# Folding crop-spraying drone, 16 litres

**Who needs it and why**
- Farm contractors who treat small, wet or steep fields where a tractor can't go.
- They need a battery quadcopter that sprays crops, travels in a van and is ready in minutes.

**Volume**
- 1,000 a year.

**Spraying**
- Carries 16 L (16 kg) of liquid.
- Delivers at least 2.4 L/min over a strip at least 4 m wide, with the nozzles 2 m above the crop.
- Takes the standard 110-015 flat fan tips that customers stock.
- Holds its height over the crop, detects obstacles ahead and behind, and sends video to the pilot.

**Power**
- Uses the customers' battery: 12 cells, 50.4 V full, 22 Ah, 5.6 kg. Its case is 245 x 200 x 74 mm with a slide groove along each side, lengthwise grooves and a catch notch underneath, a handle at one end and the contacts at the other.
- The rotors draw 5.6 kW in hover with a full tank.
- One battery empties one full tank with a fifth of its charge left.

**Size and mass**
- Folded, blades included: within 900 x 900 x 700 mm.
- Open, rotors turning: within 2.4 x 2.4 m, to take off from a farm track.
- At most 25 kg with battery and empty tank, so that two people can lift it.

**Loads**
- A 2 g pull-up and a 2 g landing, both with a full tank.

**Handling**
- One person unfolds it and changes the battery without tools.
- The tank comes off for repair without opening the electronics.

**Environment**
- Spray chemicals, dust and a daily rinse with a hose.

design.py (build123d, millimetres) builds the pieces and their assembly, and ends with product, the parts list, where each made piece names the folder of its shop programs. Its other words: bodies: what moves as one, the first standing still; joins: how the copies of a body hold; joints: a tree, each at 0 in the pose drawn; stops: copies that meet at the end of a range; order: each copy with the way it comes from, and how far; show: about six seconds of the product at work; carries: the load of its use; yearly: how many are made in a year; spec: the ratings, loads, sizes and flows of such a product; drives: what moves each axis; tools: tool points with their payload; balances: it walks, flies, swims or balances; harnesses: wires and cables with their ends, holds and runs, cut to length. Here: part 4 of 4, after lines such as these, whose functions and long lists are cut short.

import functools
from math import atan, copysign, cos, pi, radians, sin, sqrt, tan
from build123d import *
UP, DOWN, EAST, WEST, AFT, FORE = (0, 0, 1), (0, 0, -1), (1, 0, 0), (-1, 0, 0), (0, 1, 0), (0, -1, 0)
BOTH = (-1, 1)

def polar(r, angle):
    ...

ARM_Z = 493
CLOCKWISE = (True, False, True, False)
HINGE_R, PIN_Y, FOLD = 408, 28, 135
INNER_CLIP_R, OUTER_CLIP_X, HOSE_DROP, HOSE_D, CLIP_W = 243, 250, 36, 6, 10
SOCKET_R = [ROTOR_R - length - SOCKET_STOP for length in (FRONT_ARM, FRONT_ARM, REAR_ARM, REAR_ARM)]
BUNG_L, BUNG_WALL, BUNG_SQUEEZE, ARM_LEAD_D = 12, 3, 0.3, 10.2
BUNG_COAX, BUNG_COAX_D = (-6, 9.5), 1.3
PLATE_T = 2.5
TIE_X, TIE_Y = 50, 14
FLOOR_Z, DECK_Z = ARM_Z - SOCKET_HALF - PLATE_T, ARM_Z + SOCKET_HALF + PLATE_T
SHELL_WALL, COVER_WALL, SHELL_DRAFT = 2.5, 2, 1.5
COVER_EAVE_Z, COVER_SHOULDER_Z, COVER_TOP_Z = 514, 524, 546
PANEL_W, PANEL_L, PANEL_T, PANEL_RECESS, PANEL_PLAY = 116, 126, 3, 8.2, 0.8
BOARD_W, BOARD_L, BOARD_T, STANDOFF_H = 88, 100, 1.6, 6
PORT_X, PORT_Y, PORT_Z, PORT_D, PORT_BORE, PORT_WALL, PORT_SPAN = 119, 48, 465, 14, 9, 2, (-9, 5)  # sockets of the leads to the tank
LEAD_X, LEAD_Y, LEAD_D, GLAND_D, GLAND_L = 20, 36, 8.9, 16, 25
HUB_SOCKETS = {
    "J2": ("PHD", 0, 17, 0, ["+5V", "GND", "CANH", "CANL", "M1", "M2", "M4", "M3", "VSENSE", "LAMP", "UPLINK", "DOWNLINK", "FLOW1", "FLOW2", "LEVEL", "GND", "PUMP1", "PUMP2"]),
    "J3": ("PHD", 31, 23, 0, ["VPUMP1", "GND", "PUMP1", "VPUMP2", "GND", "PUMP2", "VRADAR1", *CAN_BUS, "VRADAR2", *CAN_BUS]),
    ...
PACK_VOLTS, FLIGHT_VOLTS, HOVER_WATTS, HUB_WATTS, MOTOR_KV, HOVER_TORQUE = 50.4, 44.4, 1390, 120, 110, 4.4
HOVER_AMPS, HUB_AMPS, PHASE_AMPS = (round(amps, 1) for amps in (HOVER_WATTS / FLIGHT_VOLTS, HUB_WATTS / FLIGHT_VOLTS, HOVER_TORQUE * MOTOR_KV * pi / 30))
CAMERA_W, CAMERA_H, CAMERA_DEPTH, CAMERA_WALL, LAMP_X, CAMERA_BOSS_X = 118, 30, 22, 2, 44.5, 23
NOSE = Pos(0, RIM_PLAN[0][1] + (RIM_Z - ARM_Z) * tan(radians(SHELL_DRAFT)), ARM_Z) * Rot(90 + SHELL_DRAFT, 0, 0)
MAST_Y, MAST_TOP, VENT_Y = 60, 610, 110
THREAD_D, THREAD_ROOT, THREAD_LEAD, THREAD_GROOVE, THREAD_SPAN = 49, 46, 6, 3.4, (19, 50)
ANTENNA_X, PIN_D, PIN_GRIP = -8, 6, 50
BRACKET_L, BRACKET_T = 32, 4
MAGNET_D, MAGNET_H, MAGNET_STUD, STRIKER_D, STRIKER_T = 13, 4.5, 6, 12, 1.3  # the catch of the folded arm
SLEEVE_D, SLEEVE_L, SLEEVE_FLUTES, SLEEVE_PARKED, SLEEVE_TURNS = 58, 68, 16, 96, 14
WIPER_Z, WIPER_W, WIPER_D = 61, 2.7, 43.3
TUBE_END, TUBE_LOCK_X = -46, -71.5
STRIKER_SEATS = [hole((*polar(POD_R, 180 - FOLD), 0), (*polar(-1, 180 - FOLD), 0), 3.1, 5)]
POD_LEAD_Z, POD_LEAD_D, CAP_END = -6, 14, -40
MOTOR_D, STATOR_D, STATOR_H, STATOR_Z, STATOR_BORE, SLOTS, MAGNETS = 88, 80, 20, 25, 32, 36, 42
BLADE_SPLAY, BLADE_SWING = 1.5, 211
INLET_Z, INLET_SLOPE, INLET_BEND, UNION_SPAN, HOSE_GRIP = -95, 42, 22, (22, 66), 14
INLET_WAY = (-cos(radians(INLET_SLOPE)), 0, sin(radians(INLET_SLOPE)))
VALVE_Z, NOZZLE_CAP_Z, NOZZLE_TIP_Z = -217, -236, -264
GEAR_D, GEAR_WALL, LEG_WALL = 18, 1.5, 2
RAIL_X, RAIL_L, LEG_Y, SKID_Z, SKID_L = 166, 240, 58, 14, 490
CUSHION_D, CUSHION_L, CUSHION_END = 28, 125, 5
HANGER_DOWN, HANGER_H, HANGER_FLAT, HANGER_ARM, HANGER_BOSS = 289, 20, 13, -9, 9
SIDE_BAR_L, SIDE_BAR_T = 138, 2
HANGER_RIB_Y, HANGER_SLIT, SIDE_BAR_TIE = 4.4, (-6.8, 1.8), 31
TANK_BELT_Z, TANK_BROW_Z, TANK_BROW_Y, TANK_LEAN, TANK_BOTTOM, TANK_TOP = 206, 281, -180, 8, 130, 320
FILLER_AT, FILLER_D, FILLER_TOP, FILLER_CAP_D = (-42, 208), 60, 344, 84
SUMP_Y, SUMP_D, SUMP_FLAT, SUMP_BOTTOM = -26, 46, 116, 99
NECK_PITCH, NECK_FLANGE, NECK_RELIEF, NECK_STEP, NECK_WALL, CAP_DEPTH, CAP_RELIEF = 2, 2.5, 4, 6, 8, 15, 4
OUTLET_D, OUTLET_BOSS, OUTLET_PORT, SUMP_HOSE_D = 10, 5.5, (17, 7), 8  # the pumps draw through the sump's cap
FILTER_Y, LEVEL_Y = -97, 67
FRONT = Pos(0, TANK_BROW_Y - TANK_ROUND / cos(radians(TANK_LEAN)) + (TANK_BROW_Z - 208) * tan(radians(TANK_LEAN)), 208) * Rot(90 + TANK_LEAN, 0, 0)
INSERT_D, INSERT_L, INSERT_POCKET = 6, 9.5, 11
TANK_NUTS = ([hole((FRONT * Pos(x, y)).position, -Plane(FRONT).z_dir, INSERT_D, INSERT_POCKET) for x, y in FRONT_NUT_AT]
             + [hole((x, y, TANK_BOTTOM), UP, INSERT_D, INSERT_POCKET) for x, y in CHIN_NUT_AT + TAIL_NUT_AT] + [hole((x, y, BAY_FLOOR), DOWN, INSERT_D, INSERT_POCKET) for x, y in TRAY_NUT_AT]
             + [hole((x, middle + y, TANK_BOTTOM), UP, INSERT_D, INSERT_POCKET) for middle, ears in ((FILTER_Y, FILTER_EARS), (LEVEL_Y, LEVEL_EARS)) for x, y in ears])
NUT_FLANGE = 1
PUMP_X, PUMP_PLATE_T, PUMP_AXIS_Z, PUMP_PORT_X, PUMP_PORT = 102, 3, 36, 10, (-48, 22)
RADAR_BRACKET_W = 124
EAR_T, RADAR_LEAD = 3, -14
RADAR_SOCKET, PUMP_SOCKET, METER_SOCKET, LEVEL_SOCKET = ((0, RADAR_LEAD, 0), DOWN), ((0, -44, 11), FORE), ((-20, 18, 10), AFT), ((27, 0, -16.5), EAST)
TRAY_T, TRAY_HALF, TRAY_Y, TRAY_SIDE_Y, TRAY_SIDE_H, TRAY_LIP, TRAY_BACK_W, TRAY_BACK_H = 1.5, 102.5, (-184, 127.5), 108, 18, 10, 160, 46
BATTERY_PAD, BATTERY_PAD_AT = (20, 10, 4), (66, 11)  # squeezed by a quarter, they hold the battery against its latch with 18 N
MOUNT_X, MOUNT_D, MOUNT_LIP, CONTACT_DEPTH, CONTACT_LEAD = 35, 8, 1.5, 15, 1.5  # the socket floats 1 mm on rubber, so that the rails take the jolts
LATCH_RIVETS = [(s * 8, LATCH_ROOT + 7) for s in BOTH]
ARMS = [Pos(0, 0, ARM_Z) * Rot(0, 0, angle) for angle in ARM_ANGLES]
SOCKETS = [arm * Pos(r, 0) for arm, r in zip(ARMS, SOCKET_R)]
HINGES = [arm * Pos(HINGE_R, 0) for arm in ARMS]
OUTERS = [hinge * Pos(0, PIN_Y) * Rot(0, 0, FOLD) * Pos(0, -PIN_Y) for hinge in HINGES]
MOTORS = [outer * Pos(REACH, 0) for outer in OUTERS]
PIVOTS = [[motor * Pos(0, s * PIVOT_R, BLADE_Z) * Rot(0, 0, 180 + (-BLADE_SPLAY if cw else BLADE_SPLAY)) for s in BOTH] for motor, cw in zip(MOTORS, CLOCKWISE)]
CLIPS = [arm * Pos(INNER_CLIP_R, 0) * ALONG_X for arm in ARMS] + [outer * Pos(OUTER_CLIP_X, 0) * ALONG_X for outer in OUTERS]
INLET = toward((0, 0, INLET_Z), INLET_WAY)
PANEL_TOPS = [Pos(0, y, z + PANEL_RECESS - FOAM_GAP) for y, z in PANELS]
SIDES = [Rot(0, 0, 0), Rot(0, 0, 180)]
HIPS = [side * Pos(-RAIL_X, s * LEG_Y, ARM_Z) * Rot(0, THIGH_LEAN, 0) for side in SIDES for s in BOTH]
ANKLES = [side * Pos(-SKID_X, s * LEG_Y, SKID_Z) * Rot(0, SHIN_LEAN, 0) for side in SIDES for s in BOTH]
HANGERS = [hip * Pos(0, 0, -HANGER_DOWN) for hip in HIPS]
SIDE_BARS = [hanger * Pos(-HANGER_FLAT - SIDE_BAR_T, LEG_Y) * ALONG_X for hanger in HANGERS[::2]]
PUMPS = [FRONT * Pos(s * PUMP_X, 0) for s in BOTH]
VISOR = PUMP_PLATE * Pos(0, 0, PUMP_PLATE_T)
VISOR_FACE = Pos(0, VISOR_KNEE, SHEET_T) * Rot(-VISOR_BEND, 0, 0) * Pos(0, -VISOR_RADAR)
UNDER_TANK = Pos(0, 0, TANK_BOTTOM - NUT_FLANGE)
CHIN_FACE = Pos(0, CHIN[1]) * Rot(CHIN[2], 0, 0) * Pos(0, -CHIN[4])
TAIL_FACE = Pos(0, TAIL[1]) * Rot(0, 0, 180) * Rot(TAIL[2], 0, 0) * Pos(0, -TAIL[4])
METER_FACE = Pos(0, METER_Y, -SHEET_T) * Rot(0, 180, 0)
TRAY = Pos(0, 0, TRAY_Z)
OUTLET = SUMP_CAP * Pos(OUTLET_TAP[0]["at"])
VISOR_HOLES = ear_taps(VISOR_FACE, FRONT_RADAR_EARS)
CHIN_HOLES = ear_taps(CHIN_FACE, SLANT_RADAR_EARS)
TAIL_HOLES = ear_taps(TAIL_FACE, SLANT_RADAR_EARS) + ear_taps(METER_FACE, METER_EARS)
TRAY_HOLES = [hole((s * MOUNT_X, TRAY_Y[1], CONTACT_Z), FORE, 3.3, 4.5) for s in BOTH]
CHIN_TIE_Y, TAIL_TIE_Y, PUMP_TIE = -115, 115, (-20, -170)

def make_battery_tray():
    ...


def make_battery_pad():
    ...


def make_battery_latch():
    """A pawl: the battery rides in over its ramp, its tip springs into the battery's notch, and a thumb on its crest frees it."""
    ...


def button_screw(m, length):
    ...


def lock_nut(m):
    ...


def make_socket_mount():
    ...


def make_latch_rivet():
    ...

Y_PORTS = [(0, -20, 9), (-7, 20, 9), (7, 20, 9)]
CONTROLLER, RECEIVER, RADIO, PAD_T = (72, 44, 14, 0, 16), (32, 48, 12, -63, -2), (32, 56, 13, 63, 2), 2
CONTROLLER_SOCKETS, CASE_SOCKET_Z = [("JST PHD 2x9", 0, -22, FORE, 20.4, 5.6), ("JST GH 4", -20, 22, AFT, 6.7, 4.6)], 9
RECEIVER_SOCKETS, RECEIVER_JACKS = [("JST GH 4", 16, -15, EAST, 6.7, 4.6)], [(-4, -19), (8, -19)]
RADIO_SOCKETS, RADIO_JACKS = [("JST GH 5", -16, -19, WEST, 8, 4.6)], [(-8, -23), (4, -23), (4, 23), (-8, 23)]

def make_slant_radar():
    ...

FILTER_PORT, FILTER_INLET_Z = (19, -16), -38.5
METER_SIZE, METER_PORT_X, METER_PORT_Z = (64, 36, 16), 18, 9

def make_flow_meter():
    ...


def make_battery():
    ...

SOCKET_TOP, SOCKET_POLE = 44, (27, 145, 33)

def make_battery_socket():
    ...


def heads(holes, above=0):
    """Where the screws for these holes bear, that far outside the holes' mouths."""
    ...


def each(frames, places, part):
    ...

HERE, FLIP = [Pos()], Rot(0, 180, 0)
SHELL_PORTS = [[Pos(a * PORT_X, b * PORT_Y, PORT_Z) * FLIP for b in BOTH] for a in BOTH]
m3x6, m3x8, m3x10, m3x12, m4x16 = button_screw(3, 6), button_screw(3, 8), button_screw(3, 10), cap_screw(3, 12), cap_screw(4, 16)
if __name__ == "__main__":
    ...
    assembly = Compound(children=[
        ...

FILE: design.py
        *each([UNDER_TANK], [CHIN_FACE, TAIL_FACE], make_slant_radar()),  # Slant radar
        *each([VISOR], heads(VISOR_HOLES, EAR_T), m3x6),  # Radar screw
        *each([UNDER_TANK], heads(CHIN_HOLES + TAIL_HOLES[:4], EAR_T), m3x6),  # Radar screw
        UNDER_TANK * METER_FACE * make_flow_meter(),  # Flow meter-1
        *each([UNDER_TANK], heads(TAIL_HOLES[4:], EAR_T), m3x6),  # Meter screw
        TRAY * make_battery_tray(),  # Battery tray-1
        TRAY * make_battery_latch(),  # Battery latch-1
        *each([TRAY], [Pos(x, y, TRAY_T) for x, y in LATCH_RIVETS], make_latch_rivet()),  # Latch rivet
        TRAY * make_battery_socket(),  # Battery socket-1
        *each([TRAY], heads(TRAY_HOLES), make_socket_mount()),  # Socket mount
        *each([TRAY], heads(TRAY_HOLES, EAR_T + 2 * MOUNT_LIP), button_screw(3, 16)),  # Socket screw
        *each([TRAY], [Pos(s * BATTERY_PAD_AT[0], TRAY_Y[1] - TRAY_T, BATTERY_PAD_AT[1]) * Rot(90, 0, 0) for s in BOTH], make_battery_pad()),  # Battery pad
        *each([TRAY], [place * FLIP for place in heads(TRAY_HOLES, -TRAY_T)], lock_nut(3)),  # Socket nut
        TRAY * make_battery(),  # Battery-1
    ])


def made(name, material, finish, **more):
    return {name: {"folder": name.lower().replace(" ", "_"), "material": material, "finish": finish, **more}}


def unit(name, sold_as, material, finish, grams, **more):
    return {name: {"bought": sold_as, "material": material, "finish": finish, "grams": grams, **more}}


def thread(male, d, pitch, z0, z1):
    return {"male": male, "d": d, "pitch": pitch, "from": [0, 0, z0], "to": [0, 0, z1]}


CARBON = ("phenolic laminate", "#4a4a4c plastic")
SPONGE = ("foam", "black rubber")  # closed-cell EPDM
ANODISED = "#38383a anodised"
BLACK, BLUE, WHITE, GREY, GREEN = "#222224 plastic", "#2468cc plastic", "#f2f2f2 plastic", "#48484a plastic", "#3df0b4 plastic"
NYLON, RUBBER, SHEET = ("PA6-GF30", BLACK), ("rubber EPDM", "black rubber"), ("aluminium 5052-H32", "#222224 anodised")
ALLOY, PROFILE, CASTING = ("aluminium 6061-T6", ANODISED), ("aluminium 6063-T6", ANODISED), ("aluminium A380", "#444446 paint")
MOTOR_KIT = "frameless brushless outrunner motor 8020, 110 KV, 50.4 V 3700 W peak"
PUMP_UNIT = "brushless diaphragm pump with motor and driver, 50.4 V 40 W, 1.4 L/min at 4.5 bar"  # four 015 tips pass 2.7 L/min at 3.9 bar, and hoses and valves lose 0.4
NOZZLE_UNIT = "anti-drip spray nozzle with split collar, push-in inlet, bayonet cap and flat fan tip 110-015"
FASTENERS = {
    "ISO7380 M3x6": ["Board screw", "Y screw", "Pump screw", "Front bracket screw", "Radar screw", "Meter screw"], "ISO7380 M3x8": ["Drop screw", "Cross screw"],
    "ISO7380 M3x10": ["Bracket screw"], "ISO7380 M3x16": ["Socket screw"], "ISO7380 M4x6": ["Tube screw"], "ISO7380 M4x8": ["Plate screw"], "ISO7380 M4x10": ["Cover screw", "Tank screw"],
    "ISO7380 M5x10": ["Shaft screw", "Pivot screw"], "ISO7380 M6x8": ["Blanking screw"], "ISO4762 M3x12": ["Hub screw"], "ISO4762 M4x8": ["Motor screw"], "ISO4762 M4x14": ["Clamp screw"], "ISO4762 M4x16": ["Pod screw"], "ISO4762 M5x50": ["Tank bolt"],
    "TAPPING 2.9x9.5": ["Shell screw", "Camera screw", "Nozzle screw"], "TAPPING 2.9x13": ["Panel screw", "Clip screw", "Tee screw"], "TAPPING 3.5x16": ["Block screw"],
    "ISO7380 M3x30": ["Hanger screw"], "ISO10511 M3": ["Socket nut", "Hanger nut"], "ISO7040 M5": ["Hinge nut", "Tank nut"],
}
PIECES = {
    **made("Centre plate", *CARBON), **made("Front tube", *CARBON), **made("Rear tube", *CARBON), **made("Outer tube", *CARBON), **made("Drop tube", CARBON[0], "#77777a plastic"),
    **made("Side rail", CARBON[0], BLACK), **made("Skid", *CARBON),
    **made("Lower shell", "PC-ABS", BLUE), **made("Top cover", "PC-ABS", BLUE), **made("Camera housing", "PC-ABS", BLACK), **made("Light lens", "PC", WHITE),
    **made("Arm collar", *RUBBER), **made("Panel gasket", *SPONGE), **made("Nose seal", *SPONGE), **made("Side seal", *SPONGE), **made("Tail seal", *SPONGE),
    **made("Filler gasket", *RUBBER), **made("Sump gasket", *RUBBER), **made("Skid cushion", *RUBBER), **made("Arm bung", *RUBBER), **made("Pod bung", *RUBBER), **made("Battery pad", *SPONGE),
    **made("Front panel", PROFILE[0], SHEET[1]), **made("Rear panel", PROFILE[0], SHEET[1]), **made("Tube clamp", *PROFILE), **made("Antenna bracket", PROFILE[0], "#77777a anodised"), **made("Lock sleeve", *PROFILE),
    **made("Hub board", "FR4", "green plastic"), **made("Power board", "FR4", "green plastic"),
    **made("Arm socket", *ALLOY), **made("Hinge cradle", *ALLOY), **made("Hinge plug", *ALLOY), **made("Stator carrier", *ALLOY), **made("Bell cap", *ALLOY),
    **made("Lower hub bar", ALLOY[0], "aluminium"), **made("Upper hub bar", ALLOY[0], "aluminium"), **made("Bearing spacer", ALLOY[0], "aluminium"), **made("Leg", ALLOY[0], SHEET[1]),
    **made("Motor shaft", "stainless steel 303", "stainless steel"), **made("Pivot pin", "stainless steel 316", "stainless steel"), **made("Striker", "stainless steel 420", "stainless steel"),
    **made("Motor pod", *CASTING), **made("Pod cap", *CASTING),
    **made("CW blade", NYLON[0], "#38383a plastic"), **made("CCW blade", NYLON[0], "#38383a plastic"),
    **made("Hose clip", *NYLON), **made("Drop socket", *NYLON), **made("Rail block cap", *NYLON), **made("Rail block base", *NYLON), **made("Tee half", *NYLON),
    **made("Tank hanger", *NYLON), **made("Opposite hanger", *NYLON), **made("Tank", "HDPE", WHITE),
    **made("Filler neck", "HDPE", WHITE, threads=[thread(True, FILLER_D, NECK_PITCH, FILLER_TOP - TANK_TOP, NECK_FLANGE + NECK_RELIEF)]),
    **made("Sump neck", "HDPE", WHITE, threads=[thread(True, SUMP_D, NECK_PITCH, SUMP_FLAT - SUMP_BOTTOM, NECK_FLANGE + NECK_RELIEF)]),
    **made("Filler cap", "PP", GREY, threads=[thread(False, FILLER_D, NECK_PITCH, -CAP_RELIEF, -CAP_DEPTH)]),
    **made("Sump cap", "PP", WHITE, threads=[thread(False, SUMP_D, NECK_PITCH, -CAP_RELIEF, -CAP_DEPTH), thread(False, OUTLET_D, 1, OUTLET_BOSS, 0)]),
    **made("Side bar", *SHEET), **made("Pump plate", *SHEET), **made("Front radar bracket", *SHEET), **made("Chin bracket", *SHEET), **made("Tail bracket", *SHEET), **made("Battery tray", *SHEET),
    **made("Battery latch", "stainless spring steel 301", "blackened steel", flexible=True),
    **{name: {"bought": size + " stainless", "material": "stainless steel", "finish": "stainless steel" if name == "Pod screw" else "blackened steel"} for size, names in FASTENERS.items() for name in names},
    "Bearing outer ring": {"bought": "BEARING 6901"}, "Bearing inner ring": {"bought": "BEARING 6901"}, "Latch rivet": {"bought": "RIVET 3x2.1"},
    "Cover washer": {"bought": "NYLON M4"}, "Hinge wave washer": {"bought": "DIN137 M6"}, "Lead gland": {"bought": "GLAND M16", "material": "PA6", "finish": BLACK},
    **unit("Blade wave washer", "wave spring washer 20 x 10.5 x 0.25, 1.6 free, 80 N at 1", "stainless spring steel 301", "stainless steel", 0.45, flexible=True),
    **unit("Bearing wave washer", "wave spring washer for bearing 6901, 23.6 x 19.5 x 0.3, 2.2 free, 35 N at 1.2", "stainless spring steel 301", "stainless steel", 0.33, flexible=True),
    **unit("Clock pin", "slotted spring pin ISO 8752 3 x 5, stainless", "stainless spring steel 301", "stainless steel", 0.17, flexible=True),
    **unit("Hip pin", "coiled spring pin ISO 8750 2.5 x 24, stainless", "stainless spring steel 301", "blackened steel", 0.55, flexible=True),
    **unit("Pivot washer", "large washer ISO 7093 M5, A4", "stainless steel", "stainless steel", 1.4),
    **unit("Sheet washer", "heavy washer DIN 7349 M4, A4", "stainless steel", "blackened steel", 1.2),
    **unit("Lug sleeve", "round spacer M5 x 30, plain, outside 8, stainless", "stainless steel", "stainless steel", 6.7),
    **unit("Gap pad", "soft insulating thermal gap pad 40 x 36 x 7, 3 W/mK, self-adhesive", "silicone", GREY, 27),
    **unit("Socket mount", "rubber isolating grommet for an 8 mm hole, with a flanged steel sleeve for M3", "rubber", "black rubber", 1.5, flexible=True),
    **unit("Hinge pin", "shoulder screw 6 x 50, M5, ISO 7379, A2", "stainless steel", "stainless steel", 14.5, threads=[thread(True, 5, 0.8, -2, -9.5)]),
    **unit("Standoff", "hexagon standoff M3 x 6, male-female", "brass", "brass", 1.2, threads=[thread(True, 3, 0.5, 0, -4), thread(False, 3, 0.5, STANDOFF_H, 0.8)]),
    **unit("Tank insert", "blind flanged heat-set insert M4 x 9.5 with opposed knurls", "stainless steel", "stainless steel", 2, threads=[thread(False, 4, 0.7, -NUT_FLANGE, INSERT_L - 1)]),
    **unit("Panel nut", "panel nut M12 x 1", "PA6", BLACK, 0.4, threads=[thread(False, 12, 1, 0, 3)]),
    **unit("Hinge bush", "flanged composite bush 6 x 8 x 8, flange 12", "steel, bronze and PTFE", "bronze", 1.8),
    **unit("Sleeve ring", "O-ring 39.5 x 2, EPDM", "rubber EPDM", "black rubber", 0.5),
    **unit("Shaft washer", "large washer ISO 7093 M5", "stainless steel", "stainless steel", 1.4), **unit("Tank washer", "large washer ISO 7093 M5, A4", "stainless steel", "stainless steel", 1.4),
    **unit("Blade washer", "ptfe washer 10.2 x 22 x 1", "PTFE", WHITE, 0.7),
    **unit("Pot magnet", "neodymium pot magnet 13 x 4.5 with M4 stud, 60 N on thick steel", "steel and NdFeB", "blackened steel", 5, threads=[thread(True, 4, 0.7, 0, -MAGNET_STUD)]),
    **unit("Gland nut", "lock nut M16 x 1.5 for cable glands", "PA6", BLACK, 0.8, threads=[thread(False, GLAND_D, 1.5, 0, 4.5)]),
    **unit("Trunk socket", "push-pull panel socket M14, 14 pins, 60 V 3 A, IP68, with seal and lead", "PA6 and brass", BLACK, 8, threads=[thread(True, PORT_D, 1, -PORT_WALL, PORT_SPAN[0])]),
    **unit("Trunk socket nut", "panel nut M14 x 1", "PA6", BLACK, 0.4, threads=[thread(False, PORT_D, 1, 0, 3)]),
    **unit("Blind grommet", "rubber grommet, blind, for a 14 mm hole, 14 x 9, 2 mm panel", "rubber", "black rubber", 1.2, flexible=True),
    **unit("Cap vent", "snap-in umbrella vent valve for a 12 mm hole", "rubber EPDM", "black rubber", 1.4),
    **unit("Breather", "membrane breather vent M12 x 1", "PA6", BLACK, 2, threads=[thread(True, 12, 1, -COVER_WALL, -7)]),
    **unit("Wound stator", MOTOR_KIT, "electrical steel and copper", "copper", 330), **unit("Magnet ring", MOTOR_KIT, "steel and NdFeB", ANODISED, 150),
    **unit("Speed controller", "potted sensorless speed controller 50.4 V 80 A, 120 A peak, with navigation LED", "aluminium and resin", BLACK, 80),
    **unit("Nozzle body", NOZZLE_UNIT, "PA6-GF30", BLACK, 38), **unit("Nozzle cap", NOZZLE_UNIT, "acetal", GREEN, 8), **unit("Nozzle tip", NOZZLE_UNIT, "acetal", GREEN, 3),
    **unit("Hose union", "push-in straight union, 6 mm hose, 10 bar", "acetal", GREY, 6),
    **unit("Lance hose", "clear PU hose 6 x 4, 10 bar", "TPU", "clear", 3, tube=HOSE_D, flexible=True),
    **unit("Sump outlet", "push-in swivel banjo fitting M10 x 1 with seal, 8 mm hose", "acetal", WHITE, 7, threads=[thread(True, OUTLET_D, 1, 0, -5)]),
    **unit("Y piece", "push-in Y fitting, 6 mm hose, 10 bar, with M3 mounting insert", "acetal", BLACK, 10, threads=[thread(False, 3, 0.5, SIDE_BAR_T, 6.8)]),
    **unit("Rod antenna", "rod antenna 2.4 GHz / 840 MHz with M6 stud and coax lead", "TPE and brass", BLACK, 12, threads=[thread(True, 6, 1, BRACKET_T, 13)]),
    **unit("RTK antenna", "dual-band helical RTK antenna with M6 stud and coax lead", "PC and brass", GREY, 25, threads=[thread(True, 6, 1, 0, -9)]),
    **unit("Compass mast", "compass sensor 5 V on a mast with M12 stud", "PC", BLACK, 30, threads=[thread(True, 12, 1, -COVER_WALL, -7)]),
    **unit("Flight controller", "agricultural flight controller 5 V 3 W with IMU and barometer, on an adhesive damping pad", "aluminium", GREY, 85),
    **unit("RTK receiver", "dual-antenna RTK receiver 5 V 2 W, on an adhesive pad", "aluminium", BLACK, 40),
    **unit("Radio", "control, video and RTK radio link 12 V 5 W, on an adhesive pad", "aluminium", BLACK, 55),
    **unit("Camera", "720p camera module 12 V 1.5 W, 120 degrees", "PC and glass", "#1c3a30 plastic", 14),
    **unit("Lamp", "LED spot lamp module 12 V 4 W", "aluminium and PC", "#f4e23c plastic", 9),
    **unit("Front radar", "24 GHz obstacle radar sensor 12 V 2 W, CAN, IP65", "PC", "#38383a plastic", 110),
    **unit("Slant radar", "24 GHz terrain and obstacle radar sensor 12 V 2 W, CAN, IP65", "PC", GREY, 120),
    **unit("Pump", PUMP_UNIT, "aluminium and PP", "#303032 paint", 240), **unit("Pump rotor", PUMP_UNIT, "steel", "steel", 60),
    **unit("Outlet filter", "line strainer with flange, an 8 mm inlet and two 6 mm outlets", "PP", BLACK, 25),
    **unit("Level switch", "three-wire capacitive liquid level switch 5 V 10 mA, NPN open collector, for the outside of a tank, with flange", "PP", BLACK, 25),
    **unit("Flow meter", "two-channel flow sensor 5 V, 0.2 to 3 L/min, 6 mm ports", "PP", BLACK, 60),
    **unit("Battery", "12S lithium polymer battery pack in a hard case, 50.4 V 22 Ah 15C, with protection circuit, fuse and thermistor, IP64", "PC and cells", GREY, 5600),
    **unit("Battery socket", "blind-mating anti-spark battery socket 60 V 150 A, 300 A peak, with two shrouded 8 mm outlets", "PA6 and brass", BLACK, 60),
}


def of(name, k=0, per=1):
    """The names of the k-th set of per copies."""
    return [f"{name}-{k * per + i + 1}" for i in range(per)]


def one(name, k=0):
    return f"{name}-{k + 1}"


def spot(frame, x=0, y=0, z=0):
    return [round(v, 3) for v in (frame * Pos(x, y, z)).position]


def aim(frame, way):
    return [round(v, 5) for v in (frame * Pos(way)).position - frame.position]


def blades(k):
    return of("CW blade" if CLOCKWISE[k] else "CCW blade", k // 2, 2)


CORNERS = ("front right", "front left", "rear left", "rear right")
PUMP_NAMES = ("right pump", "left pump")
HANGER_NAMES = ("Tank hanger", "Opposite hanger")
BODIES, JOINTS, JOINS, STOPS, DRIVES = {"frame": ["Centre plate-1"]}, [], [], [], []
UNFOLD, LOCK, SPREAD, SPIN = {}, {}, {}, {}
for k, corner in enumerate(CORNERS):
    arm, sleeve, rotor, fold, lock = (f"{corner} {word}" for word in ("arm", "sleeve", "rotor", "fold", "lock"))
    BODIES[arm] = ([one(name, k) for name in ("Hinge plug", "Outer tube", "Motor pod", "Pod cap", "Tube screw", "Light lens", "Striker", "Speed controller", "Stator carrier", "Wound stator", "Drop socket", "Drop tube",
                                              "Lance hose", "Hose union", "Nozzle body", "Nozzle tip", "Nozzle cap", "Nozzle screw", "Pod bung", "Bearing wave washer")] + of("Clock pin", k + 4)
                   + of("Hinge bush", k, 2) + of("Hose clip", k + 4) + of("Clip screw", k + 4) + of("Pod screw", k, 4) + of("Motor screw", k, 4) + of("Bearing outer ring", k, 2) + of("Drop screw", k, 2))
    BODIES[sleeve] = of("Lock sleeve", k) + of("Sleeve ring", k)
    BODIES[rotor] = ([one(name, k) for name in ("Magnet ring", "Bell cap", "Motor shaft", "Bearing spacer", "Shaft washer", "Shaft screw", "Lower hub bar", "Upper hub bar")]
                     + of("Bearing inner ring", k, 2) + of("Hub screw", k, 4) + of("Blade washer", k, 4) + [copy for name in ("Blade wave washer", "Pivot pin", "Pivot washer", "Pivot screw") for copy in of(name, k, 2)])
    UNFOLD[fold], LOCK[lock], SPIN[rotor] = -FOLD, -360 * SLEEVE_TURNS, -1440 if CLOCKWISE[k] else 1440
    splay = -BLADE_SPLAY if CLOCKWISE[k] else BLADE_SPLAY
    spread = {f"{corner} blade {letter}": turn - splay for letter, turn in (("A", 90), ("B", -90))}
    SPREAD.update(spread)
    JOINTS += [
        # The sleeve holds the arm open and the magnet holds it folded; the washers' friction only steadies it between
        {"name": fold, "type": "hinge", "on": "frame", "moves": arm, "at": spot(HINGES[k], 0, PIN_Y), "axis": UP, "range": [-FOLD, 0], "holds_by": [one("Hinge wave washer", 2 * k), one("Hinge bush", 2 * k)]},
        # The sleeve slides the first half of its way and screws the last seven turns
        {"name": lock, "type": "screw", "on": arm, "moves": sleeve, "at": spot(OUTERS[k], SLEEVE_PARKED + WIPER_Z), "axis": aim(OUTERS[k], EAST), "pitch": THREAD_LEAD, "range": [LOCK[lock], 0],
         "after": {fold: -FOLD}, "comes_out": True, "holds_by": [one("Sleeve ring", k), one("Outer tube", k)]},
        {"name": rotor, "type": "hinge", "on": arm, "moves": rotor, "at": spot(MOTORS[k], 0, 0, STATOR_Z), "axis": UP, "after": {fold: -FOLD, **spread}},
    ]
    for i, (name, turn) in enumerate(spread.items()):
        BODIES[name] = [blades(k)[i]]
        JOINTS.append({"name": name, "type": "hinge", "on": rotor, "moves": name, "at": spot(PIVOTS[k][i]), "axis": UP, "range": sorted((0, copysign(BLADE_SWING, turn))), "after": {fold: -FOLD},
                       "holds_by": [one("Blade washer", 4 * k + i), blades(k)[i]]})
    STOPS += [{"joint": fold, "at": -FOLD, "between": [one("Hinge plug", k), one("Hinge cradle", k)]}, {"joint": fold, "at": 0, "between": [one("Striker", k), one("Pot magnet", (k + 1) % 4)]},
              {"joint": lock, "at": LOCK[lock], "between": [one("Lock sleeve", k), one("Hinge cradle", k)]}]
    DRIVES.append({"joint": rotor, "by": [one("Wound stator", k), one("Magnet ring", k)], "rated": 4.5, "peak": 8.8, "speed": 21600})  # 52 A and 101 A in the phases; 3700 W at 90% and 3600 rpm
    tube = one("Front tube" if k < 2 else "Rear tube", k % 2)
    JOINS += [[tube, one(name, k), how] for name, how in (("Arm socket", "glue"), ("Hinge cradle", "glue"), ("Hose clip", "clamp"), ("Rail block cap", "clamp"), ("Rail block base", "clamp"))]
    JOINS += [[one(a, k), one(b, k), how] for a, b, how in (
        ("Arm collar", "Arm socket", "press"), ("Tube clamp", "Hinge cradle", "clamp"), ("Striker", "Motor pod", "glue"), ("Hinge plug", "Outer tube", "glue"), ("Motor pod", "Outer tube", "clamp"),
        ("Pod cap", "Outer tube", "clamp"), ("Light lens", "Motor pod", "glue"), ("Speed controller", "Motor pod", "glue"), ("Wound stator", "Stator carrier", "glue"), ("Magnet ring", "Bell cap", "glue"),
        ("Motor shaft", "Bell cap", "press"), ("Drop tube", "Drop socket", "glue"), ("Nozzle body", "Drop tube", "clamp"), ("Arm bung", "Arm socket", "press"), ("Pod bung", "Motor pod", "snap"))]
    JOINS += [[one(name, k), one("Lance hose", k), "press"] for name in ("Hose union", "Nozzle body")]  # their collets grip the hose
    JOINS += [[one("Clock pin", k), one("Hinge cradle", k), "press"], [one("Clock pin", k + 4), one("Hinge plug", k), "press"], [one(HANGER_NAMES[k % 2], k // 2), one("Leg", k), "clamp"]]
    JOINS += [[copy, one("Stator carrier", k), how] for copy, how in zip(of("Bearing outer ring", k, 2), ("press", "glue"))]
    JOINS += [[copy, one(seat, k), "glue"] for name, per, seat in (("Shaft screw", 1, "Motor shaft"), ("Hub screw", 4, "Bell cap"), ("Motor screw", 4, "Stator carrier")) for copy in of(name, k, per)]
    JOINS += [[screw, pin, "glue"] for screw, pin in zip(of("Pivot screw", k, 2), of("Pivot pin", k, 2))]
    JOINS += [[copy, one(seat, k), "press"] for name, seat in (("Hinge bush", "Hinge plug"), ("Pivot pin", "Lower hub bar")) for copy in of(name, k, 2)]
    JOINS += [[one("Hose clip", k + 4), one("Outer tube", k), "clamp"], [one("Skid cushion", k), one("Skid", k // 2), "press"]]
    JOINS += [[one(name, k), one("Side rail", int(k in (1, 2))), "clamp"] for name in ("Rail block cap", "Rail block base")]
    JOINS += [[half, other, "clamp"] for i, half in enumerate(of("Tee half", k, 4)) for other in (one("Leg", k), one("Side rail" if i < 2 else "Skid", k // 2))]
    JOINS += [[one("Hip pin", k), seat, "press"] for seat in (*of("Tee half", 2 * k, 2), one("Side rail", k // 2))]
for k, name in enumerate(PUMP_NAMES):
    BODIES[name], SPIN[name] = of("Pump rotor", k), 1440
    JOINTS.append({"name": name, "type": "hinge", "on": "frame", "moves": name, "at": spot(PUMPS[k], 0, 0, PUMP_AXIS_Z), "axis": aim(FRONT, AFT)})
    DRIVES.append({"joint": name, "by": [one("Pump", k), one("Pump rotor", k)], "rated": 0.1, "peak": 0.2, "speed": 18000})
JOINS += [[copy, seat, how] for copies, seat, how in (
    (of("Tank insert", 0, len(TANK_NUTS)), "Tank-1", "press"), (["Filler neck-1", "Sump neck-1"], "Tank-1", "weld"),
    (["Cap vent-1", "Filler gasket-1"], "Filler cap-1", "snap"), (["Sump gasket-1"], "Sump cap-1", "snap"), (of("Socket mount", 0, 2), "Battery socket-1", "snap"), (of("Battery pad", 0, 2), "Battery tray-1", "glue"),
    (of("Blind grommet", 0, 2), "Lower shell-1", "snap"), (["Gap pad-1"], "Front panel-1", "glue"), (["Gap pad-2"], "Rear panel-1", "glue"),
    (["Nose seal-1", "Side seal-1", "Side seal-2", "Tail seal-1"], "Lower shell-1", "glue"), (["Camera-1", "Lamp-1", "Lamp-2"], "Camera housing-1", "glue"),
    (["Flight controller-1", "RTK receiver-1", "Radio-1"], "Centre plate-2", "glue"), (["Battery-1"], "Battery latch-1", "snap")) for copy in copies]
JOINS += [["Camera housing-1", "Lower shell-1", "glue"]] + [[copy, panel, "glue"] for k, panel in enumerate(("Front panel-1", "Rear panel-1")) for copy in of("Standoff", k, 4)]


# Order of assembly

def put(copies, way=None, travel=30, frame=Pos()):
    step = {"put": [copies] if isinstance(copies, str) else copies}
    return {**step, "from": aim(frame, way), "travel": travel} if way else step


def lead_in(copies, rise, way):
    """Brought in level from that side, and then let down by the rise."""
    return {"put": copies, "path": [[0, 0, rise], [400 * v for v in way]]}


def group(name, steps, way=None, travel=30, frame=Pos()):
    return [{"group": name, "steps": steps}, put("@" + name, way, travel, frame)]


def socket_screws(name, per, side):
    """Those under (0) or on (1) all four sockets."""
    return [copy for k in range(4) for copy in of(name, 2 * k + side, per)]


def inner_arm_steps(k):
    hinge = HINGES[k]
    cradle = [put(one("Hinge cradle", k)), put(one("Tube clamp", k), WEST, 40, hinge), put(one("Antenna bracket", k), DOWN, 60), put(of("Bracket screw", k, 2) + of("Rod antenna", k), DOWN),
              put(one("Pot magnet", k), FORE, 15, hinge), put(one("RTK antenna" if k < 2 else "Blanking screw", k % 2), UP)]
    return [put(one("Arm collar", k), EAST, 40, hinge), put(one("Front tube" if k < 2 else "Rear tube", k % 2), EAST, 60, hinge), put(one("Hose clip", k), EAST, 170, hinge),
            put(one("Clip screw", k), AFT, 20, hinge), *group(f"cradle {k + 1}", cradle, EAST, 55, hinge), put(one("Clock pin", k), UP, 70), put(of("Clamp screw", k, 2), FORE, 25, hinge)]


def panel_steps(k):
    """Each board is built onto its panel on the bench. The battery leads are soldered into the loose board, and threaded through their glands."""
    glands = [put(of("Lead gland", 0, 2), DOWN), put(of("Gland nut", 0, 2), UP)] if k else []
    laid = group("power board with leads", [put("Power board-1")], UP) if k else [put("Hub board-1", UP)]
    return [put(("Front panel-1", "Rear panel-1")[k]), *glands, put(of("Standoff", k, 4) + of("Gap pad", k), UP), *laid, put(of("Board screw", k, 4), UP)]


def belly_steps():
    camera = [put("Camera housing-1"), put(["Camera-1", "Lamp-1", "Lamp-2"], DOWN, 30, NOSE)]
    return [put("Lower shell-1"), put(of("Blind grommet", 0, 2) + of("Trunk socket", 0, 2), DOWN), put(of("Trunk socket nut", 0, 2), UP, 50),
            *group("camera pod", camera, UP, 20, NOSE), put(of("Camera screw", 0, 2), DOWN, 20, NOSE),
            put(of("Panel gasket", 0, 2), DOWN), *group("hub module", panel_steps(0), DOWN, 50), *group("power module", panel_steps(1), DOWN, 50), put(of("Panel screw", 0, 8), DOWN)]


def tank_steps():
    socket = [put("Battery socket-1"), put(of("Socket mount", 0, 2), AFT)]
    tray = [put("Battery tray-1"), {"put": ["Battery latch-1"], "path": [[0, 0, -3], [0, -5, 0], [0, 0, -30]]}, put(of("Latch rivet", 0, 2), UP), *group("socket", socket, AFT), put(of("Socket screw", 0, 2), AFT),
            put(of("Socket nut", 0, 2) + of("Battery pad", 0, 2), FORE)]
    filler = [put("Filler cap-1"), put("Cap vent-1", UP), put("Filler gasket-1", DOWN)]
    sump = [put("Sump cap-1"), put("Sump outlet-1", DOWN), put("Sump gasket-1", UP)]
    inserts = [put(one("Tank insert", k), tuple(-Vector(h["along"])), 20) for k, h in enumerate(TANK_NUTS)]
    steps = [put("Tank-1"), *inserts, put("Filler neck-1", UP), put("Sump neck-1", DOWN), put(of("Lug sleeve", 0, 4), UP, 110),
             *group("sump", sump, DOWN), put(["Outlet filter-1", "Level switch-1"], DOWN, 40), put(of("Tank screw", 4, 4), DOWN, 50),
             *group("filler", filler, UP), *group("tray", tray, UP, 60), put(of("Sheet washer", 3, 4), UP, 50), put(of("Tank screw", 3, 4), UP, 50),
             put(["Chin bracket-1", "Tail bracket-1"], DOWN, 60), put(of("Sheet washer", 1, 4) + of("Sheet washer", 2, 4), DOWN), put(of("Tank screw", 1, 4) + of("Tank screw", 2, 4), DOWN),
             put("Flow meter-1", DOWN), put(of("Meter screw", 0, 2), DOWN),
             put("Pump plate-1", UP, 40, FRONT), put(of("Sheet washer", 0, 4), UP, 30, FRONT), put(of("Tank screw", 0, 4) + ["Front radar bracket-1"], UP, 30, FRONT), put(of("Front bracket screw", 0, 2), UP, 30, FRONT)]
    for k in range(2):
        steps += [put(of("Pump", k) + of("Pump rotor", k), UP, 60, FRONT), put(of("Pump screw", k, 4), UP, 60, FRONT)]
    for k, (copy, face) in enumerate((("Front radar-1", VISOR * VISOR_FACE), ("Slant radar-1", CHIN_FACE), ("Slant radar-2", TAIL_FACE))):
        steps += [put(copy, UP, 30, face), put(of("Radar screw", k, 4), UP, 30, face)]
    return steps[:-6] + steps[-4:] + steps[-6:-4]


def gear_steps(side):
    hip, ankle, legs = HIPS[2 * side], ANKLES[2 * side], (2 * side, 2 * side + 1)
    steps = [put(one("Side bar", side)), put([one(name, side) for name in (*HANGER_NAMES, "Y piece")], EAST, 20, hip), put(of("Leg", side, 2), DOWN, 310, hip), put(of("Hanger screw", side, 4) + of("Y screw", side), WEST, 40, hip),
             put(of("Hanger nut", side, 4), EAST, 50, hip)]
    for first, frame, tube in ((0, hip, "Side rail"), (2, ankle, "Skid")):
        outer, inner = ([4 * leg + first + i for leg in legs] for i in range(2))
        steps += [put([one("Tee half", i) for i in inner], EAST, 25, frame), put(one(tube, side), WEST, 25, frame), put([one("Tee half", i) for i in outer], WEST, 25, frame)]
        steps += [put([screw for i in halves for screw in of("Tee screw", i, 2)], way, 25, frame) for halves, way in ((outer, WEST), (inner, EAST))]
    steps.append(put(of("Hip pin", side, 2), WEST, 30, hip))
    return steps + [put(one("Skid cushion", leg), way, CUSHION_L + 5, SIDES[side]) for leg, way in zip(legs, (FORE, AFT))]


def undercarriage_steps():
    return [*group("tank", tank_steps()), *group("right gear", gear_steps(0), WEST, 60), *group("left gear", gear_steps(1), EAST, 60),
            put(of("Tank bolt", 0, 4), DOWN, 60), lead_in(of("Tank washer", 0, 4), 110, FORE), lead_in(of("Tank nut", 0, 4), 110, FORE)]


def outer_arm_steps(k):
    outer = OUTERS[k]
    low, high = ([one("Bearing outer ring", 2 * k + i), one("Bearing inner ring", 2 * k + i)] for i in range(2))
    bell = [put(one("Bell cap", k)), put(one("Motor shaft", k), UP, 60), put(one("Magnet ring", k), DOWN, 55)]
    motor = [put(one("Stator carrier", k)), put(low, DOWN), put(of("Bearing spacer", k) + of("Bearing wave washer", k), UP, 40), put(high, UP), put(one("Wound stator", k), UP, 40), *group(f"bell {k + 1}", bell, UP, 50), put(one("Shaft washer", k), DOWN), put(one("Shaft screw", k), DOWN)]
    pod = [put(one("Motor pod", k)), put(one("Pod bung", k), WEST, 55, outer), put(one("Speed controller", k), UP, 40), put(one("Light lens", k), EAST, 20, outer), put(one("Striker", k), UP, 15, outer * heads(STRIKER_SEATS)[0]),
           *group(f"motor {k + 1}", motor, UP), put(of("Motor screw", k, 4), DOWN, 45),
           put(one("Drop socket", k), DOWN), put(of("Drop screw", k, 2), DOWN, 60), put(one("Drop tube", k), DOWN, 50), {**put(one("Lance hose", k)), "in_place": "threaded"}, put(one("Hose union", k), INLET_WAY, 20, outer),
           put([one(name, k) for name in ("Nozzle body", "Nozzle tip", "Nozzle cap")], DOWN), put(one("Nozzle screw", k), FORE, 15, outer)]
    sleeve = [put(one("Lock sleeve", k)), put(one("Sleeve ring", k), EAST, 15, outer)]
    arm = [put(one("Hinge plug", k)), put(one("Hinge bush", 2 * k), DOWN), put(one("Hinge bush", 2 * k + 1), UP), put(one("Outer tube", k), EAST, 50, outer), put(one("Clock pin", k + 4), FORE, 15, outer),
           *group(f"sleeve {k + 1}", sleeve, EAST, 360, outer),
           put(one("Hose clip", k + 4), EAST, 210, outer), put(one("Clip screw", k + 4), AFT, 20, outer), *group(f"pod {k + 1}", pod, EAST, 55, outer), put(one("Pod cap", k), UP, 70),
           put(of("Pod screw", k, 4) + of("Tube screw", k), UP)]
    washers = {"put": of("Hinge wave washer", k, 2), "path": [aim(HINGES[k], (0, 16, 0)), aim(HINGES[k], (-40, 0, 0)), [0, 0, 90]]}
    return [*group(f"arm {k + 1}", arm, FORE, 80, outer), washers, put(one("Hinge pin", k), UP, 70), put(one("Hinge nut", k), DOWN)]


def propeller_steps(k):
    wings = blades(k)[::-1 if CLOCKWISE[k] else 1]
    stacked = (of("Blade washer", 2 * k, 2), *wings, of("Blade washer", 2 * k + 1, 2), of("Blade wave washer", k, 2), of("Upper hub bar", k), of("Pivot washer", k, 2), of("Pivot screw", k, 2))
    bench = [put(one("Lower hub bar", k)), put(of("Pivot pin", k, 2), DOWN, 35)] + [put(copies, UP, 40) for copies in stacked]
    return [*group(f"propeller {k + 1}", bench, UP, 40), put(of("Hub screw", k, 4), UP, 40)]


def bung_step(k):
    """Down through the window of the top plate, and into the socket."""
    back = spot(SOCKETS[k], -22)
    return {"put": of("Arm bung", k), "path": [aim(SOCKETS[k], (-22, 0, 0)), [-back[0], copysign(68, back[1]) - back[1], 0], [0, 0, 70]]}


UPPER_BLOCKS, LOWER_BLOCKS = ([one("Rail block cap" if k % 2 == odd else "Rail block base", k) for k in range(4)] for odd in (0, 1))
ORDER = [
    put("Centre plate-1"), put(of("Arm socket", 0, 4), UP), put(socket_screws("Plate screw", 4, 0), DOWN), put("Centre plate-2", UP), put(socket_screws("Plate screw", 4, 1), UP),
    *[step for k in range(4) for step in inner_arm_steps(k)], put(socket_screws("Cross screw", 1, 0), DOWN), put(socket_screws("Cross screw", 1, 1), UP),
    *group("belly", belly_steps(), DOWN, 70), put(of("Shell screw", 0, 4), UP, 70),
    put(UPPER_BLOCKS, UP), *group("undercarriage", undercarriage_steps(), DOWN, 160), lead_in(LOWER_BLOCKS[:2], -70, FORE), lead_in(LOWER_BLOCKS[2:], -70, AFT),
    put(of("Block screw", 0, 4) + of("Block screw", 2, 4), UP), lead_in(of("Block screw", 1, 4), -70, FORE), lead_in(of("Block screw", 3, 4), -70, AFT),
    *[step for k in range(4) for step in outer_arm_steps(k)],
    put(["Flight controller-1", "RTK receiver-1", "Radio-1"], UP), *[bung_step(k) for k in range(4)], put(["Nose seal-1", "Side seal-1", "Side seal-2", "Tail seal-1"], UP),
    *group("lid", [put("Top cover-1"), put(["Compass mast-1", "Breather-1"], UP), put(of("Panel nut", 0, 2), DOWN, 45)], UP, 45), put(of("Cover washer", 0, 4), UP, 45), put(of("Cover screw", 0, 4), UP, 45),
    *[step for k in range(4) for step in propeller_steps(k)], put("Battery-1", FORE, 330),
]


# Wires and hoses
# VBAT, 50.4 V full and 44.4 V in flight, 128 A in laden hover: battery, with its own fuse and switch > battery socket > 8 mm plugs on 25 mm2 leads > power board.
#     Each motor: XT90 (45 A) and AWG10 silicone leads (51 A) in the arm > speed controller (80 A, 120 A peak) > three AWG10 phase leads in the motor's cooling air.
#     An arm draws 31 A in hover, and 33 A at 42 V. Each controller limits its draw to 75 A, for seconds: 300 A in all, of the pack's 330. A twisted pair from the hub sets its speed.
# VAUX, 2.7 A: 5 A fuse on the power board > XT30 lead > hub board. Each pump, with its own driver: 2 A fuse and a speed line, in the front trunk.
# +12V, 1.7 A of 2, from U1 on the hub: the radio, behind a diode and a store of its own; each radar, behind a 0.5 A fuse; camera and lamps, behind 1.5 A. Q1 switches the lamps.
# +5V, 1 A of 2, from U2 on the hub: flight controller, compass and RTK receiver only; it does not leave the body.
# VSENSOR, 5 V, from U3 behind a fuse of its own: flow meter, level switch and its pull-up (rear trunk).
# There are no brakes, encoders or stop button: the radio disarms the motors, and they stop when their signal ceases.

WORLD, DOWN_THE_LEG = Pos(), ["plug", 102, "hip", 44, "thigh", 129, "bar"]
COLOURS = {"GND": "black", "CANH": "yellow", "CANL": "green", "VIDEO": "yellow", "LAMP_RETURN": "blue",
           **dict.fromkeys(("+5V", "VSENSOR", "VPUMP1", "VPUMP2"), "red"), **dict.fromkeys(("VRADIO", "VNOSE", "VRADAR1", "VRADAR2", "VRADAR3"), "orange")}
# The cables of each trunk: first pin, last pin and amps
TRUNKS = {"J3": {"right": (1, 3, 0.9), "left": (4, 6, 0.9), "front": (7, 10, 0.17), "chin": (11, 14, 0.17)}, "J4": {"tail": (1, 4, 0.17), "meter": (5, 8, 0.04), "level": (9, 11, 0.01)}}


def end(copy, by, frame, at, out, **more):
    return {"on": copy, "by": by, "at": spot(frame, *at), "out": aim(frame, out), **more}


def hub(ref, **more):
    return {"board": "Hub board-1", "ref": ref, **more}


def case_plug(copy, sizes, socket):
    by, x, y, out = socket[:4]
    return end(copy, by, Pos(*sizes[3:], DECK_Z), (x, y, CASE_SOCKET_Z), out, row=[-out[1], out[0], 0])


def hold(frame, at, along, **by):
    return {**by, "at": spot(frame, *at), "along": aim(frame, along)}


def harness(name, after, ends, runs, holds=None, **conductors):
    return {"name": name, "after": after, "ends": ends, "holds": holds or {}, "runs": [dict(zip(("via", "cover"), run)) if isinstance(run, tuple) else run for run in runs], **conductors}


def cores(ref, first, last, amps):
    nets = HUB_SOCKETS[ref][4][first - 1:last]
    return [[net, str(first + i), str(i + 1), COLOURS.get(net, ("white", "grey", "violet", "brown")[i % 4]), amps if i < 2 else 0.02] for i, net in enumerate(nets)]


def hub_wires(ref, amps):
    return [[net, f"hub.{a}", f"unit.{b}", f"AWG26 silicone {colour}", load] for net, a, b, colour, load in cores(ref, 1, None, amps)]


def hub_lead(name, after, ref, far_end, points, amps):
    return harness(name, after, {"hub": hub(ref, keyed="by its length and its label"), "unit": far_end}, [(["hub", *points, "unit"], "twisted")], wires=hub_wires(ref, amps))


def trunk_end(s, by, depth, out, **more):
    return end(one("Trunk socket", s > 0), by, SHELL_PORTS[1][s > 0], (0, 0, depth), out, **more)


def trunk_lead(name, ref, s, points):
    """From the hub to the back of the front (-1) or rear (1) socket in the shell."""
    wires = [[net, f"hub.{pin}", f"socket.{pin}", f"AWG26 silicone {colour}", load] for cable in TRUNKS[ref].values() for net, pin, _, colour, load in cores(ref, *cable)]
    return harness(name, "Shell screw-1", {"hub": hub(ref), "socket": trunk_end(s, "lead", PORT_SPAN[0], DOWN, row=AFT, pitch=0.8)}, [(["hub", *points, "socket"], "braid")], wires=wires)


def trunk_plug(s):
    return trunk_end(s, "push-pull 14", PORT_SPAN[1], UP, keyed="by the keyway of its shell")


def trunk_cables(ref):
    kinds = {"right": "3x0.2 cable", "left": "3x0.2 cable", "level": "3x0.14 cable"}
    return [{"kind": kinds.get(to, "4x0.14 twisted pair cable"), "d": 3.6, "from": "plug", "to": to, "cores": cores(ref, *cable)} for to, cable in TRUNKS[ref].items()]

def trunk_holds(s):
    """The leg and side bar that lead the front (-1) or rear (1) trunk down the left side."""
    leg = 3 if s < 0 else 2
    ties = {name: hold(HIPS[leg], (0, s * (GEAR_D / 2 + 4.6), z), DOWN, tie=one("Leg", leg)) for name, z in (("hip", -120), ("thigh", -163))}
    return {**ties, "bar": hold(HANGERS[leg], (4.6 - HANGER_FLAT, s * (LEG_Y - SIDE_BAR_TIE), 0), DOWN, tie="Side bar-2")}


def hose(name, start, finish, via, holds=None, d=HOSE_D):
    return harness(name, "Radio-1", {"in": start, "out": finish}, [["in", *via, "out"]], holds, cables=[{"kind": f"clear PU hose {d}x{d - 2}", "d": d, "from": "in", "to": "out"}])


def bung_hold(k, *at):
    return hold(SOCKETS[k], at, EAST, by=one("Arm bung", k), after=one("Arm bung", k))


def antenna_lead(name, k, antenna, side, unit_copy, sizes, jack, length, points):
    """From the stud under (-1) or on (1) a hinge, along that side of the tube."""
    ends = {"antenna": end(antenna, "lead", HINGES[k], (ANTENNA_X, 0, side * 17), (0, 0, -side)),
            "unit": end(unit_copy, "U.FL", Pos(*sizes[3:], DECK_Z), (*jack, PAD_T + sizes[2] + 1.2), UP, exit=[0, copysign(1, jack[1]), 0], keyed="by its label")}
    inside = [spot(ARMS[k], r, -8, side * z) for r, z in ((HINGE_R - 22, 8), (HINGE_R - 60, 14), (SOCKET_R[k] + 70, 14))]
    bung = bung_hold(k, BUNG_L - BUNG_WALL / 2, BUNG_COAX[0], side * BUNG_COAX[1])
    run = ["antenna", round(HINGE_R - SOCKET_R[k]), *inside, "bung", length, *points, "unit"]
    return harness(name, "Radio-1", ends, [run], {"bung": bung}, cables=[{"kind": "coax 1.13", "d": 1.13, "from": "antenna", "to": "unit", "amps": 0.05}])


HARNESSES = []
for k, corner in enumerate(CORNERS):
    name, sx, front, motor, controller = corner.capitalize(), (1 if k in (1, 2) else -1), k < 2, MOTORS[k], one("Speed controller", k)
    holds = {"fork": bung_hold(k, BUNG_L + 1, 0, 0), "pod": hold(motor, (TUBE_END + 2, 0, POD_LEAD_Z), EAST, by=one("Pod bung", k))}
    if front:
        holds["tie"] = hold(WORLD, (sx * TIE_X, TIE_Y, FLOOR_Z + PLATE_T + 5.4), FORE, tie="Centre plate-1")
    power = ["power", 95, (sx * 22, 52, 497), "tie", 95, (sx * 42, -28, 488), "fork"] if front else ["power", 84, (sx * 42, 58, 502), "fork"]
    signal = ["hub", 80, (sx * 30, -42, 487), "fork"] if front else ["hub", 145, (sx * 18, 2, 495), (sx * 48, 42, 500), "fork"]
    fold = ["fork", 821 if front else 804, spot(HINGES[k], -60), spot(HINGES[k]), spot(HINGES[k], *(Vector(0, PIN_Y) + Vector(polar(PIN_Y, FOLD / 2 - 90)))), spot(OUTERS[k]), spot(OUTERS[k], 60), "pod"]
    HARNESSES += [
        harness(f"{name} arm", one("Hinge nut", k), {"power": {"board": "Power board-1", "ref": f"J{k + 3}", "keyed": "all four are alike", "fitted_in_place": True}, "hub": hub(f"J{k + 10}", keyed="by the motor's number on its label"),
                                                    "unit": end(controller, "lead", motor, (-16, 0, -10), WEST, row=aim(motor, AFT))}, [power, (signal, "twisted"), (fold, "braid"), ["pod", 29, "unit"]], holds,
                wires=[["VBAT", "power.2", "unit.3", "AWG10 silicone red", HOVER_AMPS], ["GND", "power.1", "unit.4", "AWG10 silicone black", HOVER_AMPS], *hub_wires(f"J{k + 10}", 0.02)]),
        harness(f"{name} phases", controller, {"unit": end(controller, "solder", motor, (-2, 12, 0), WEST, row=aim(motor, AFT), pitch=5.4),
                                                     "stator": end(one("Wound stator", k), "lead", motor, (0, -31, STATOR_Z - 3), DOWN, row=aim(motor, EAST), pitch=5.4)},
                [(["unit", 83, spot(motor, -23, 4, 2), spot(motor, -21, -14, 2), spot(motor, -4, -26, 1), "stator"], "braid")],
                wires=[[f"{phase}{k + 1}", f"unit.{i}", f"stator.{i}", f"AWG10 silicone {colour}", PHASE_AMPS] for i, (phase, colour) in enumerate(zip("UVW", ("yellow", "blue", "black")), 1)]),
    ]
    rise = [(sx * 34, -40, 505), (sx * 30, -48, 520)] if front else [(sx * 46, 50, 490), (sx * 35, 48, 517)]
    over = ([(0, -56, 530), (45, -45, 535)], [(55, -48, 534)], [(55, 54, 534)], [(0, 50, 527), (45, 48, 535)])
    HARNESSES.append(antenna_lead(f"{name} radio coax", k, one("Rod antenna", k), -1, "Radio-1", RADIO, RADIO_JACKS[k], (180, 130, 140, 190)[k], rise + over[k]))
    if front:
        points = [(sx * 34, -44, 517)] + [(-x, y - 5, z + 2) for x, y, z in over[1 - k]]
        HARNESSES.append(antenna_lead(f"{name} RTK coax", k, one("RTK antenna", k), 1, "RTK receiver-1", RECEIVER, RECEIVER_JACKS[k], (115, 165)[k], points))
    leg, sy = (0, 3, 2, 1)[k], (-1 if front else 1)
    inward = 1 if leg % 2 == 0 else -1
    clips = {**{tie: hold(HIPS[leg], ((GEAR_D + HOSE_D) / 2 + 0.2, 0, z), UP, tie=one("Leg", leg)) for tie, z in (("thigh", -185), ("hip", -98))},
             **{clip: hold(CLIPS[i], (0, -HOSE_DROP), UP, by=one("Hose clip", i)) for clip, i in (("inner", k), ("outer", k + 4))}}
    via = [106, spot(HIPS[leg], 7, inward * 22, -222), "thigh", 88, "hip", 165, (sx * 153, sy * 78, 438), (sx * 150, sy * 135, 456), "inner", 450, spot(HINGES[k], -60, 2, -45), spot(HINGES[k], 4, 38, -48),
           spot(OUTERS[k], 70, 0, -42), "outer", 198, spot(motor, -110, 0, -38)]
    HARNESSES.append(hose(f"{name} hose", end(one("Y piece", leg // 2), "fitting", SIDE_BARS[leg // 2], Y_PORTS[1 + leg % 2], AFT), end(one("Hose union", k), "fitting", motor * INLET, (0, 0, UNION_SPAN[1]), UP), via, clips))

METER, FILTER = UNDER_TANK * METER_FACE, Pos(0, FILTER_Y, TANK_BOTTOM)
HARNESSES.append(hose("Sump hose", end("Sump outlet-1", "fitting", OUTLET, (0, -OUTLET_PORT[0], OUTLET_PORT[1]), FORE), end("Outlet filter-1", "fitting", FILTER, (0, FILTER_PORT[0], FILTER_INLET_Z), AFT), [36], d=SUMP_HOSE_D))
for k, (name, s) in enumerate((("Right", -1), ("Left", 1))):
    inlet, outlet = (end(one("Pump", k), "fitting", PUMPS[k], (way * s * PUMP_PORT_X, *PUMP_PORT), FORE) for way in BOTH)
    HARNESSES += [
        hose(f"{name} suction hose", end("Outlet filter-1", "fitting", FILTER, (s * FILTER_PORT[0], 0, FILTER_PORT[1]), (s, 0, 0)), inlet, [165, (s * 62, -112, 109), (s * 88, -168, 115)]),
        hose(f"{name} pressure hose", outlet, end("Flow meter-1", "fitting", METER, (-s * METER_PORT_X, -METER_SIZE[1] / 2 - 8, METER_PORT_Z), FORE),
             [355, (s * 110, -168, 115), (s * 92, -85, 108), (s * 55, 0, 118), (s * 24, LEVEL_Y, 123)]),
        hose(f"{name} feed hose", end("Flow meter-1", "fitting", METER, (-s * (METER_SIZE[0] / 2 + 8), 8, METER_PORT_Z), (-s, 0, 0)), end(one("Y piece", k), "fitting", SIDE_BARS[k], Y_PORTS[0], FORE),
             [272, (s * 105, 120, 116), (s * 165, 45, 120), (s * 198, 8, 145)]),
    ]
for name, net, ref, s, colour in (("Battery plus", "VBAT", "J1", 1, "red"), ("Battery minus", "GND", "J2", -1, "black")):
    x, y, z = SOCKET_POLE
    ends = {"board": {"board": "Power board-1", "ref": ref, "out": DOWN}, "socket": end("Battery socket-1", "bullet", TRAY, (s * x, y, z), (s, 0, 0), amps=150, mm2=25, after="Block screw-5")}
    gland = hold(PANEL_TOPS[1], (s * LEAD_X, LEAD_Y, 5 - PANEL_T - GLAND_L), DOWN, by=one("Lead gland", s > 0), after="Board screw-5")
    HARNESSES.append(harness(name, "Power board-1", ends, [["board", 30, "gland", 142, (s * 42, y, 376), (s * 66, y, 345), "socket"]], {"gland": gland},
                             wires=[[net, "board.1", "socket.1", f"25 mm2 silicone {colour}", 4 * HOVER_AMPS + HUB_AMPS]]))

BY_REACH = "by the length of its branch"
RADAR_PLUGS = [end(copy, "M5 4", face, *RADAR_SOCKET, exit=EAST, keyed=BY_REACH)
               for copy, face in (("Front radar-1", VISOR * VISOR_FACE), ("Slant radar-1", UNDER_TANK * CHIN_FACE), ("Slant radar-2", UNDER_TANK * TAIL_FACE))]
NOSE_LEADS = [end(copy, "lead", NOSE, (x, 0, CAMERA_DEPTH - CAMERA_WALL - 12), DOWN, row=EAST) for copy, x in (("Camera-1", 0), ("Lamp-1", -LAMP_X), ("Lamp-2", LAMP_X))]
HARNESSES += [
    harness("Hub supply", "Shell screw-1", {"power": {"board": "Power board-1", "ref": "J7"}, "hub": hub("J1")}, [["power", 130, (0, 70, 486), (0, 5, 486), "hub"]],
            wires=[["VAUX", "power.2", "hub.2", "AWG18 silicone red", HUB_AMPS], ["GND", "power.1", "hub.1", "AWG18 silicone black", HUB_AMPS]]),
    hub_lead("Camera lead", "Shell screw-1", "J7", NOSE_LEADS[0], [90, (0, -110, 490)], 0.13),
    hub_lead("Right lamp lead", "Shell screw-1", "J8", NOSE_LEADS[1], [90, (-36, -112, 490), (-LAMP_X, -146, ARM_Z)], 0.35),
    hub_lead("Left lamp lead", "Shell screw-1", "J9", NOSE_LEADS[2], [90, (36, -112, 490), (LAMP_X, -146, ARM_Z)], 0.35),
    hub_lead("Controller lead", "Radio-1", "J2", case_plug("Flight controller-1", CONTROLLER, CONTROLLER_SOCKETS[0]), [85, (0, -34, 508)], 0.6),
    hub_lead("Radio lead", "Radio-1", "J5", case_plug("Radio-1", RADIO, RADIO_SOCKETS[0]), [85, (20, -24, 512)], 0.45),
    hub_lead("Receiver lead", "Radio-1", "J6", case_plug("RTK receiver-1", RECEIVER, RECEIVER_SOCKETS[0]), [85, (-20, -24, 512)], 0.4),
    harness("Compass lead", "Radio-1", {"plug": case_plug("Flight controller-1", CONTROLLER, CONTROLLER_SOCKETS[1]), "mast": end("Compass mast-1", "lead", WORLD, (0, MAST_Y, COVER_TOP_Z - 7), DOWN, row=EAST)},
            [(["plug", 125, (-20, 85, 524), (-6, 92, 514), (0, 68, 512), "mast"], "twisted")],
            wires=[[net, f"plug.{i}", f"mast.{i}", f"AWG26 silicone {colour}", 0.02] for i, (net, colour) in enumerate((("+5V", "red"), ("SCL", "yellow"), ("SDA", "green"), ("GND", "black")), 1)]),
    trunk_lead("Front socket lead", "J3", -1, [145, (46, -22, 497), (82, -26, 505), (113, -43, 496)]),
    trunk_lead("Rear socket lead", "J4", 1, [160, (40, -8, 494), (75, 16, 502), (110, 41, 496)]),
    harness("Front trunk", "Block screw-5", {"plug": trunk_plug(-1), "front": RADAR_PLUGS[0], "chin": RADAR_PLUGS[1],
                                             **{side: end(one("Pump", k), "M8 3", PUMPS[k], *PUMP_SOCKET, exit=way, keyed=BY_REACH) for k, (side, way) in enumerate((("right", EAST), ("left", WEST)))}},
            [([*DOWN_THE_LEG, 226, (170, -38, 150), (95, -68, 121), "tie"], "braid"),
             ["tie", 131, (58, -160, 135), "across", 85, "right"], ["tie", 110, (60, -160, 134), "left"], ["tie", 135, (68, -155, 131), (45, -178, 150), "front"], ["tie", 100, (50, -155, 112), "chin"]],
            {**trunk_holds(-1), "tie": hold(UNDER_TANK, (RADAR_BRACKET_W / 2 + 5, CHIN_TIE_Y, -2), FORE, tie="Chin bracket-1"), "across": hold(UNDER_TANK, (*PUMP_TIE, 2), WEST, tie="Chin bracket-1")},
            cables=trunk_cables("J3")),
    harness("Rear trunk", "Block screw-5", {"plug": trunk_plug(1), "tail": RADAR_PLUGS[2], "meter": end("Flow meter-1", "M5 4", METER, *METER_SOCKET, exit=EAST, keyed=BY_REACH),
                                            "level": end("Level switch-1", "M5 3", Pos(0, LEVEL_Y, TANK_BOTTOM), *LEVEL_SOCKET)},
            [([*DOWN_THE_LEG, 148, (178, 38, 152), "fork"], "braid"), ["fork", 65, "level"], ["fork", 80, "tie", 125, (56, 160, 110), "tail"], ["tie", 90, (60, 156, 122), "meter"]],
            {**trunk_holds(1), "fork": hold(WORLD, (110, 62, 122), WEST), "tie": hold(UNDER_TANK, (RADAR_BRACKET_W / 2 + 3.4, TAIL_TIE_Y, -2), AFT, tie="Tail bracket-1")},
            cables=trunk_cables("J4")),
]

product = {
    "name": "Folding crop-spraying quadcopter, 16 L",
    "yearly": 1000,
    "pieces": PIECES,
    "bodies": BODIES,
    "joins": JOINS,
    "joints": JOINTS,
    "stops": STOPS,
    "drives": DRIVES,
    "tools": [{"on": "Tank-1", "at": [0, 20, TANK_BELT_Z], "payload_kg": 16}],
    "balances": True,
    "carries": [{"on": ["Tank-1"], "newtons": 157}],
    "harnesses": HARNESSES,
    "order": ORDER,
    "show": [{"move": UNFOLD, "seconds": 1.8}, {"move": LOCK, "seconds": 1.2}, {"move": SPREAD, "seconds": 1}, {"move": SPIN, "seconds": 3, "steady": True}],
    "spec": {
        "grams": 20800,  # 15.2 kg empty and the battery's 5.6
        "size": [None, None, MAST_TOP], "volts": PACK_VOLTS, "watts": 5600,
        "loads": [{"on": "Battery tray-1", "newtons": 110}],  # the battery in a 2 g pull-up
        "flows": [{"of": "water", "bar": 4.5, "in": spot(motor * INLET, 0, 0, UNION_SPAN[1] - 2), "out": spot(motor, 0, 0, NOZZLE_TIP_Z + 6), "bore": 3} for motor in MOTORS],
    },
}
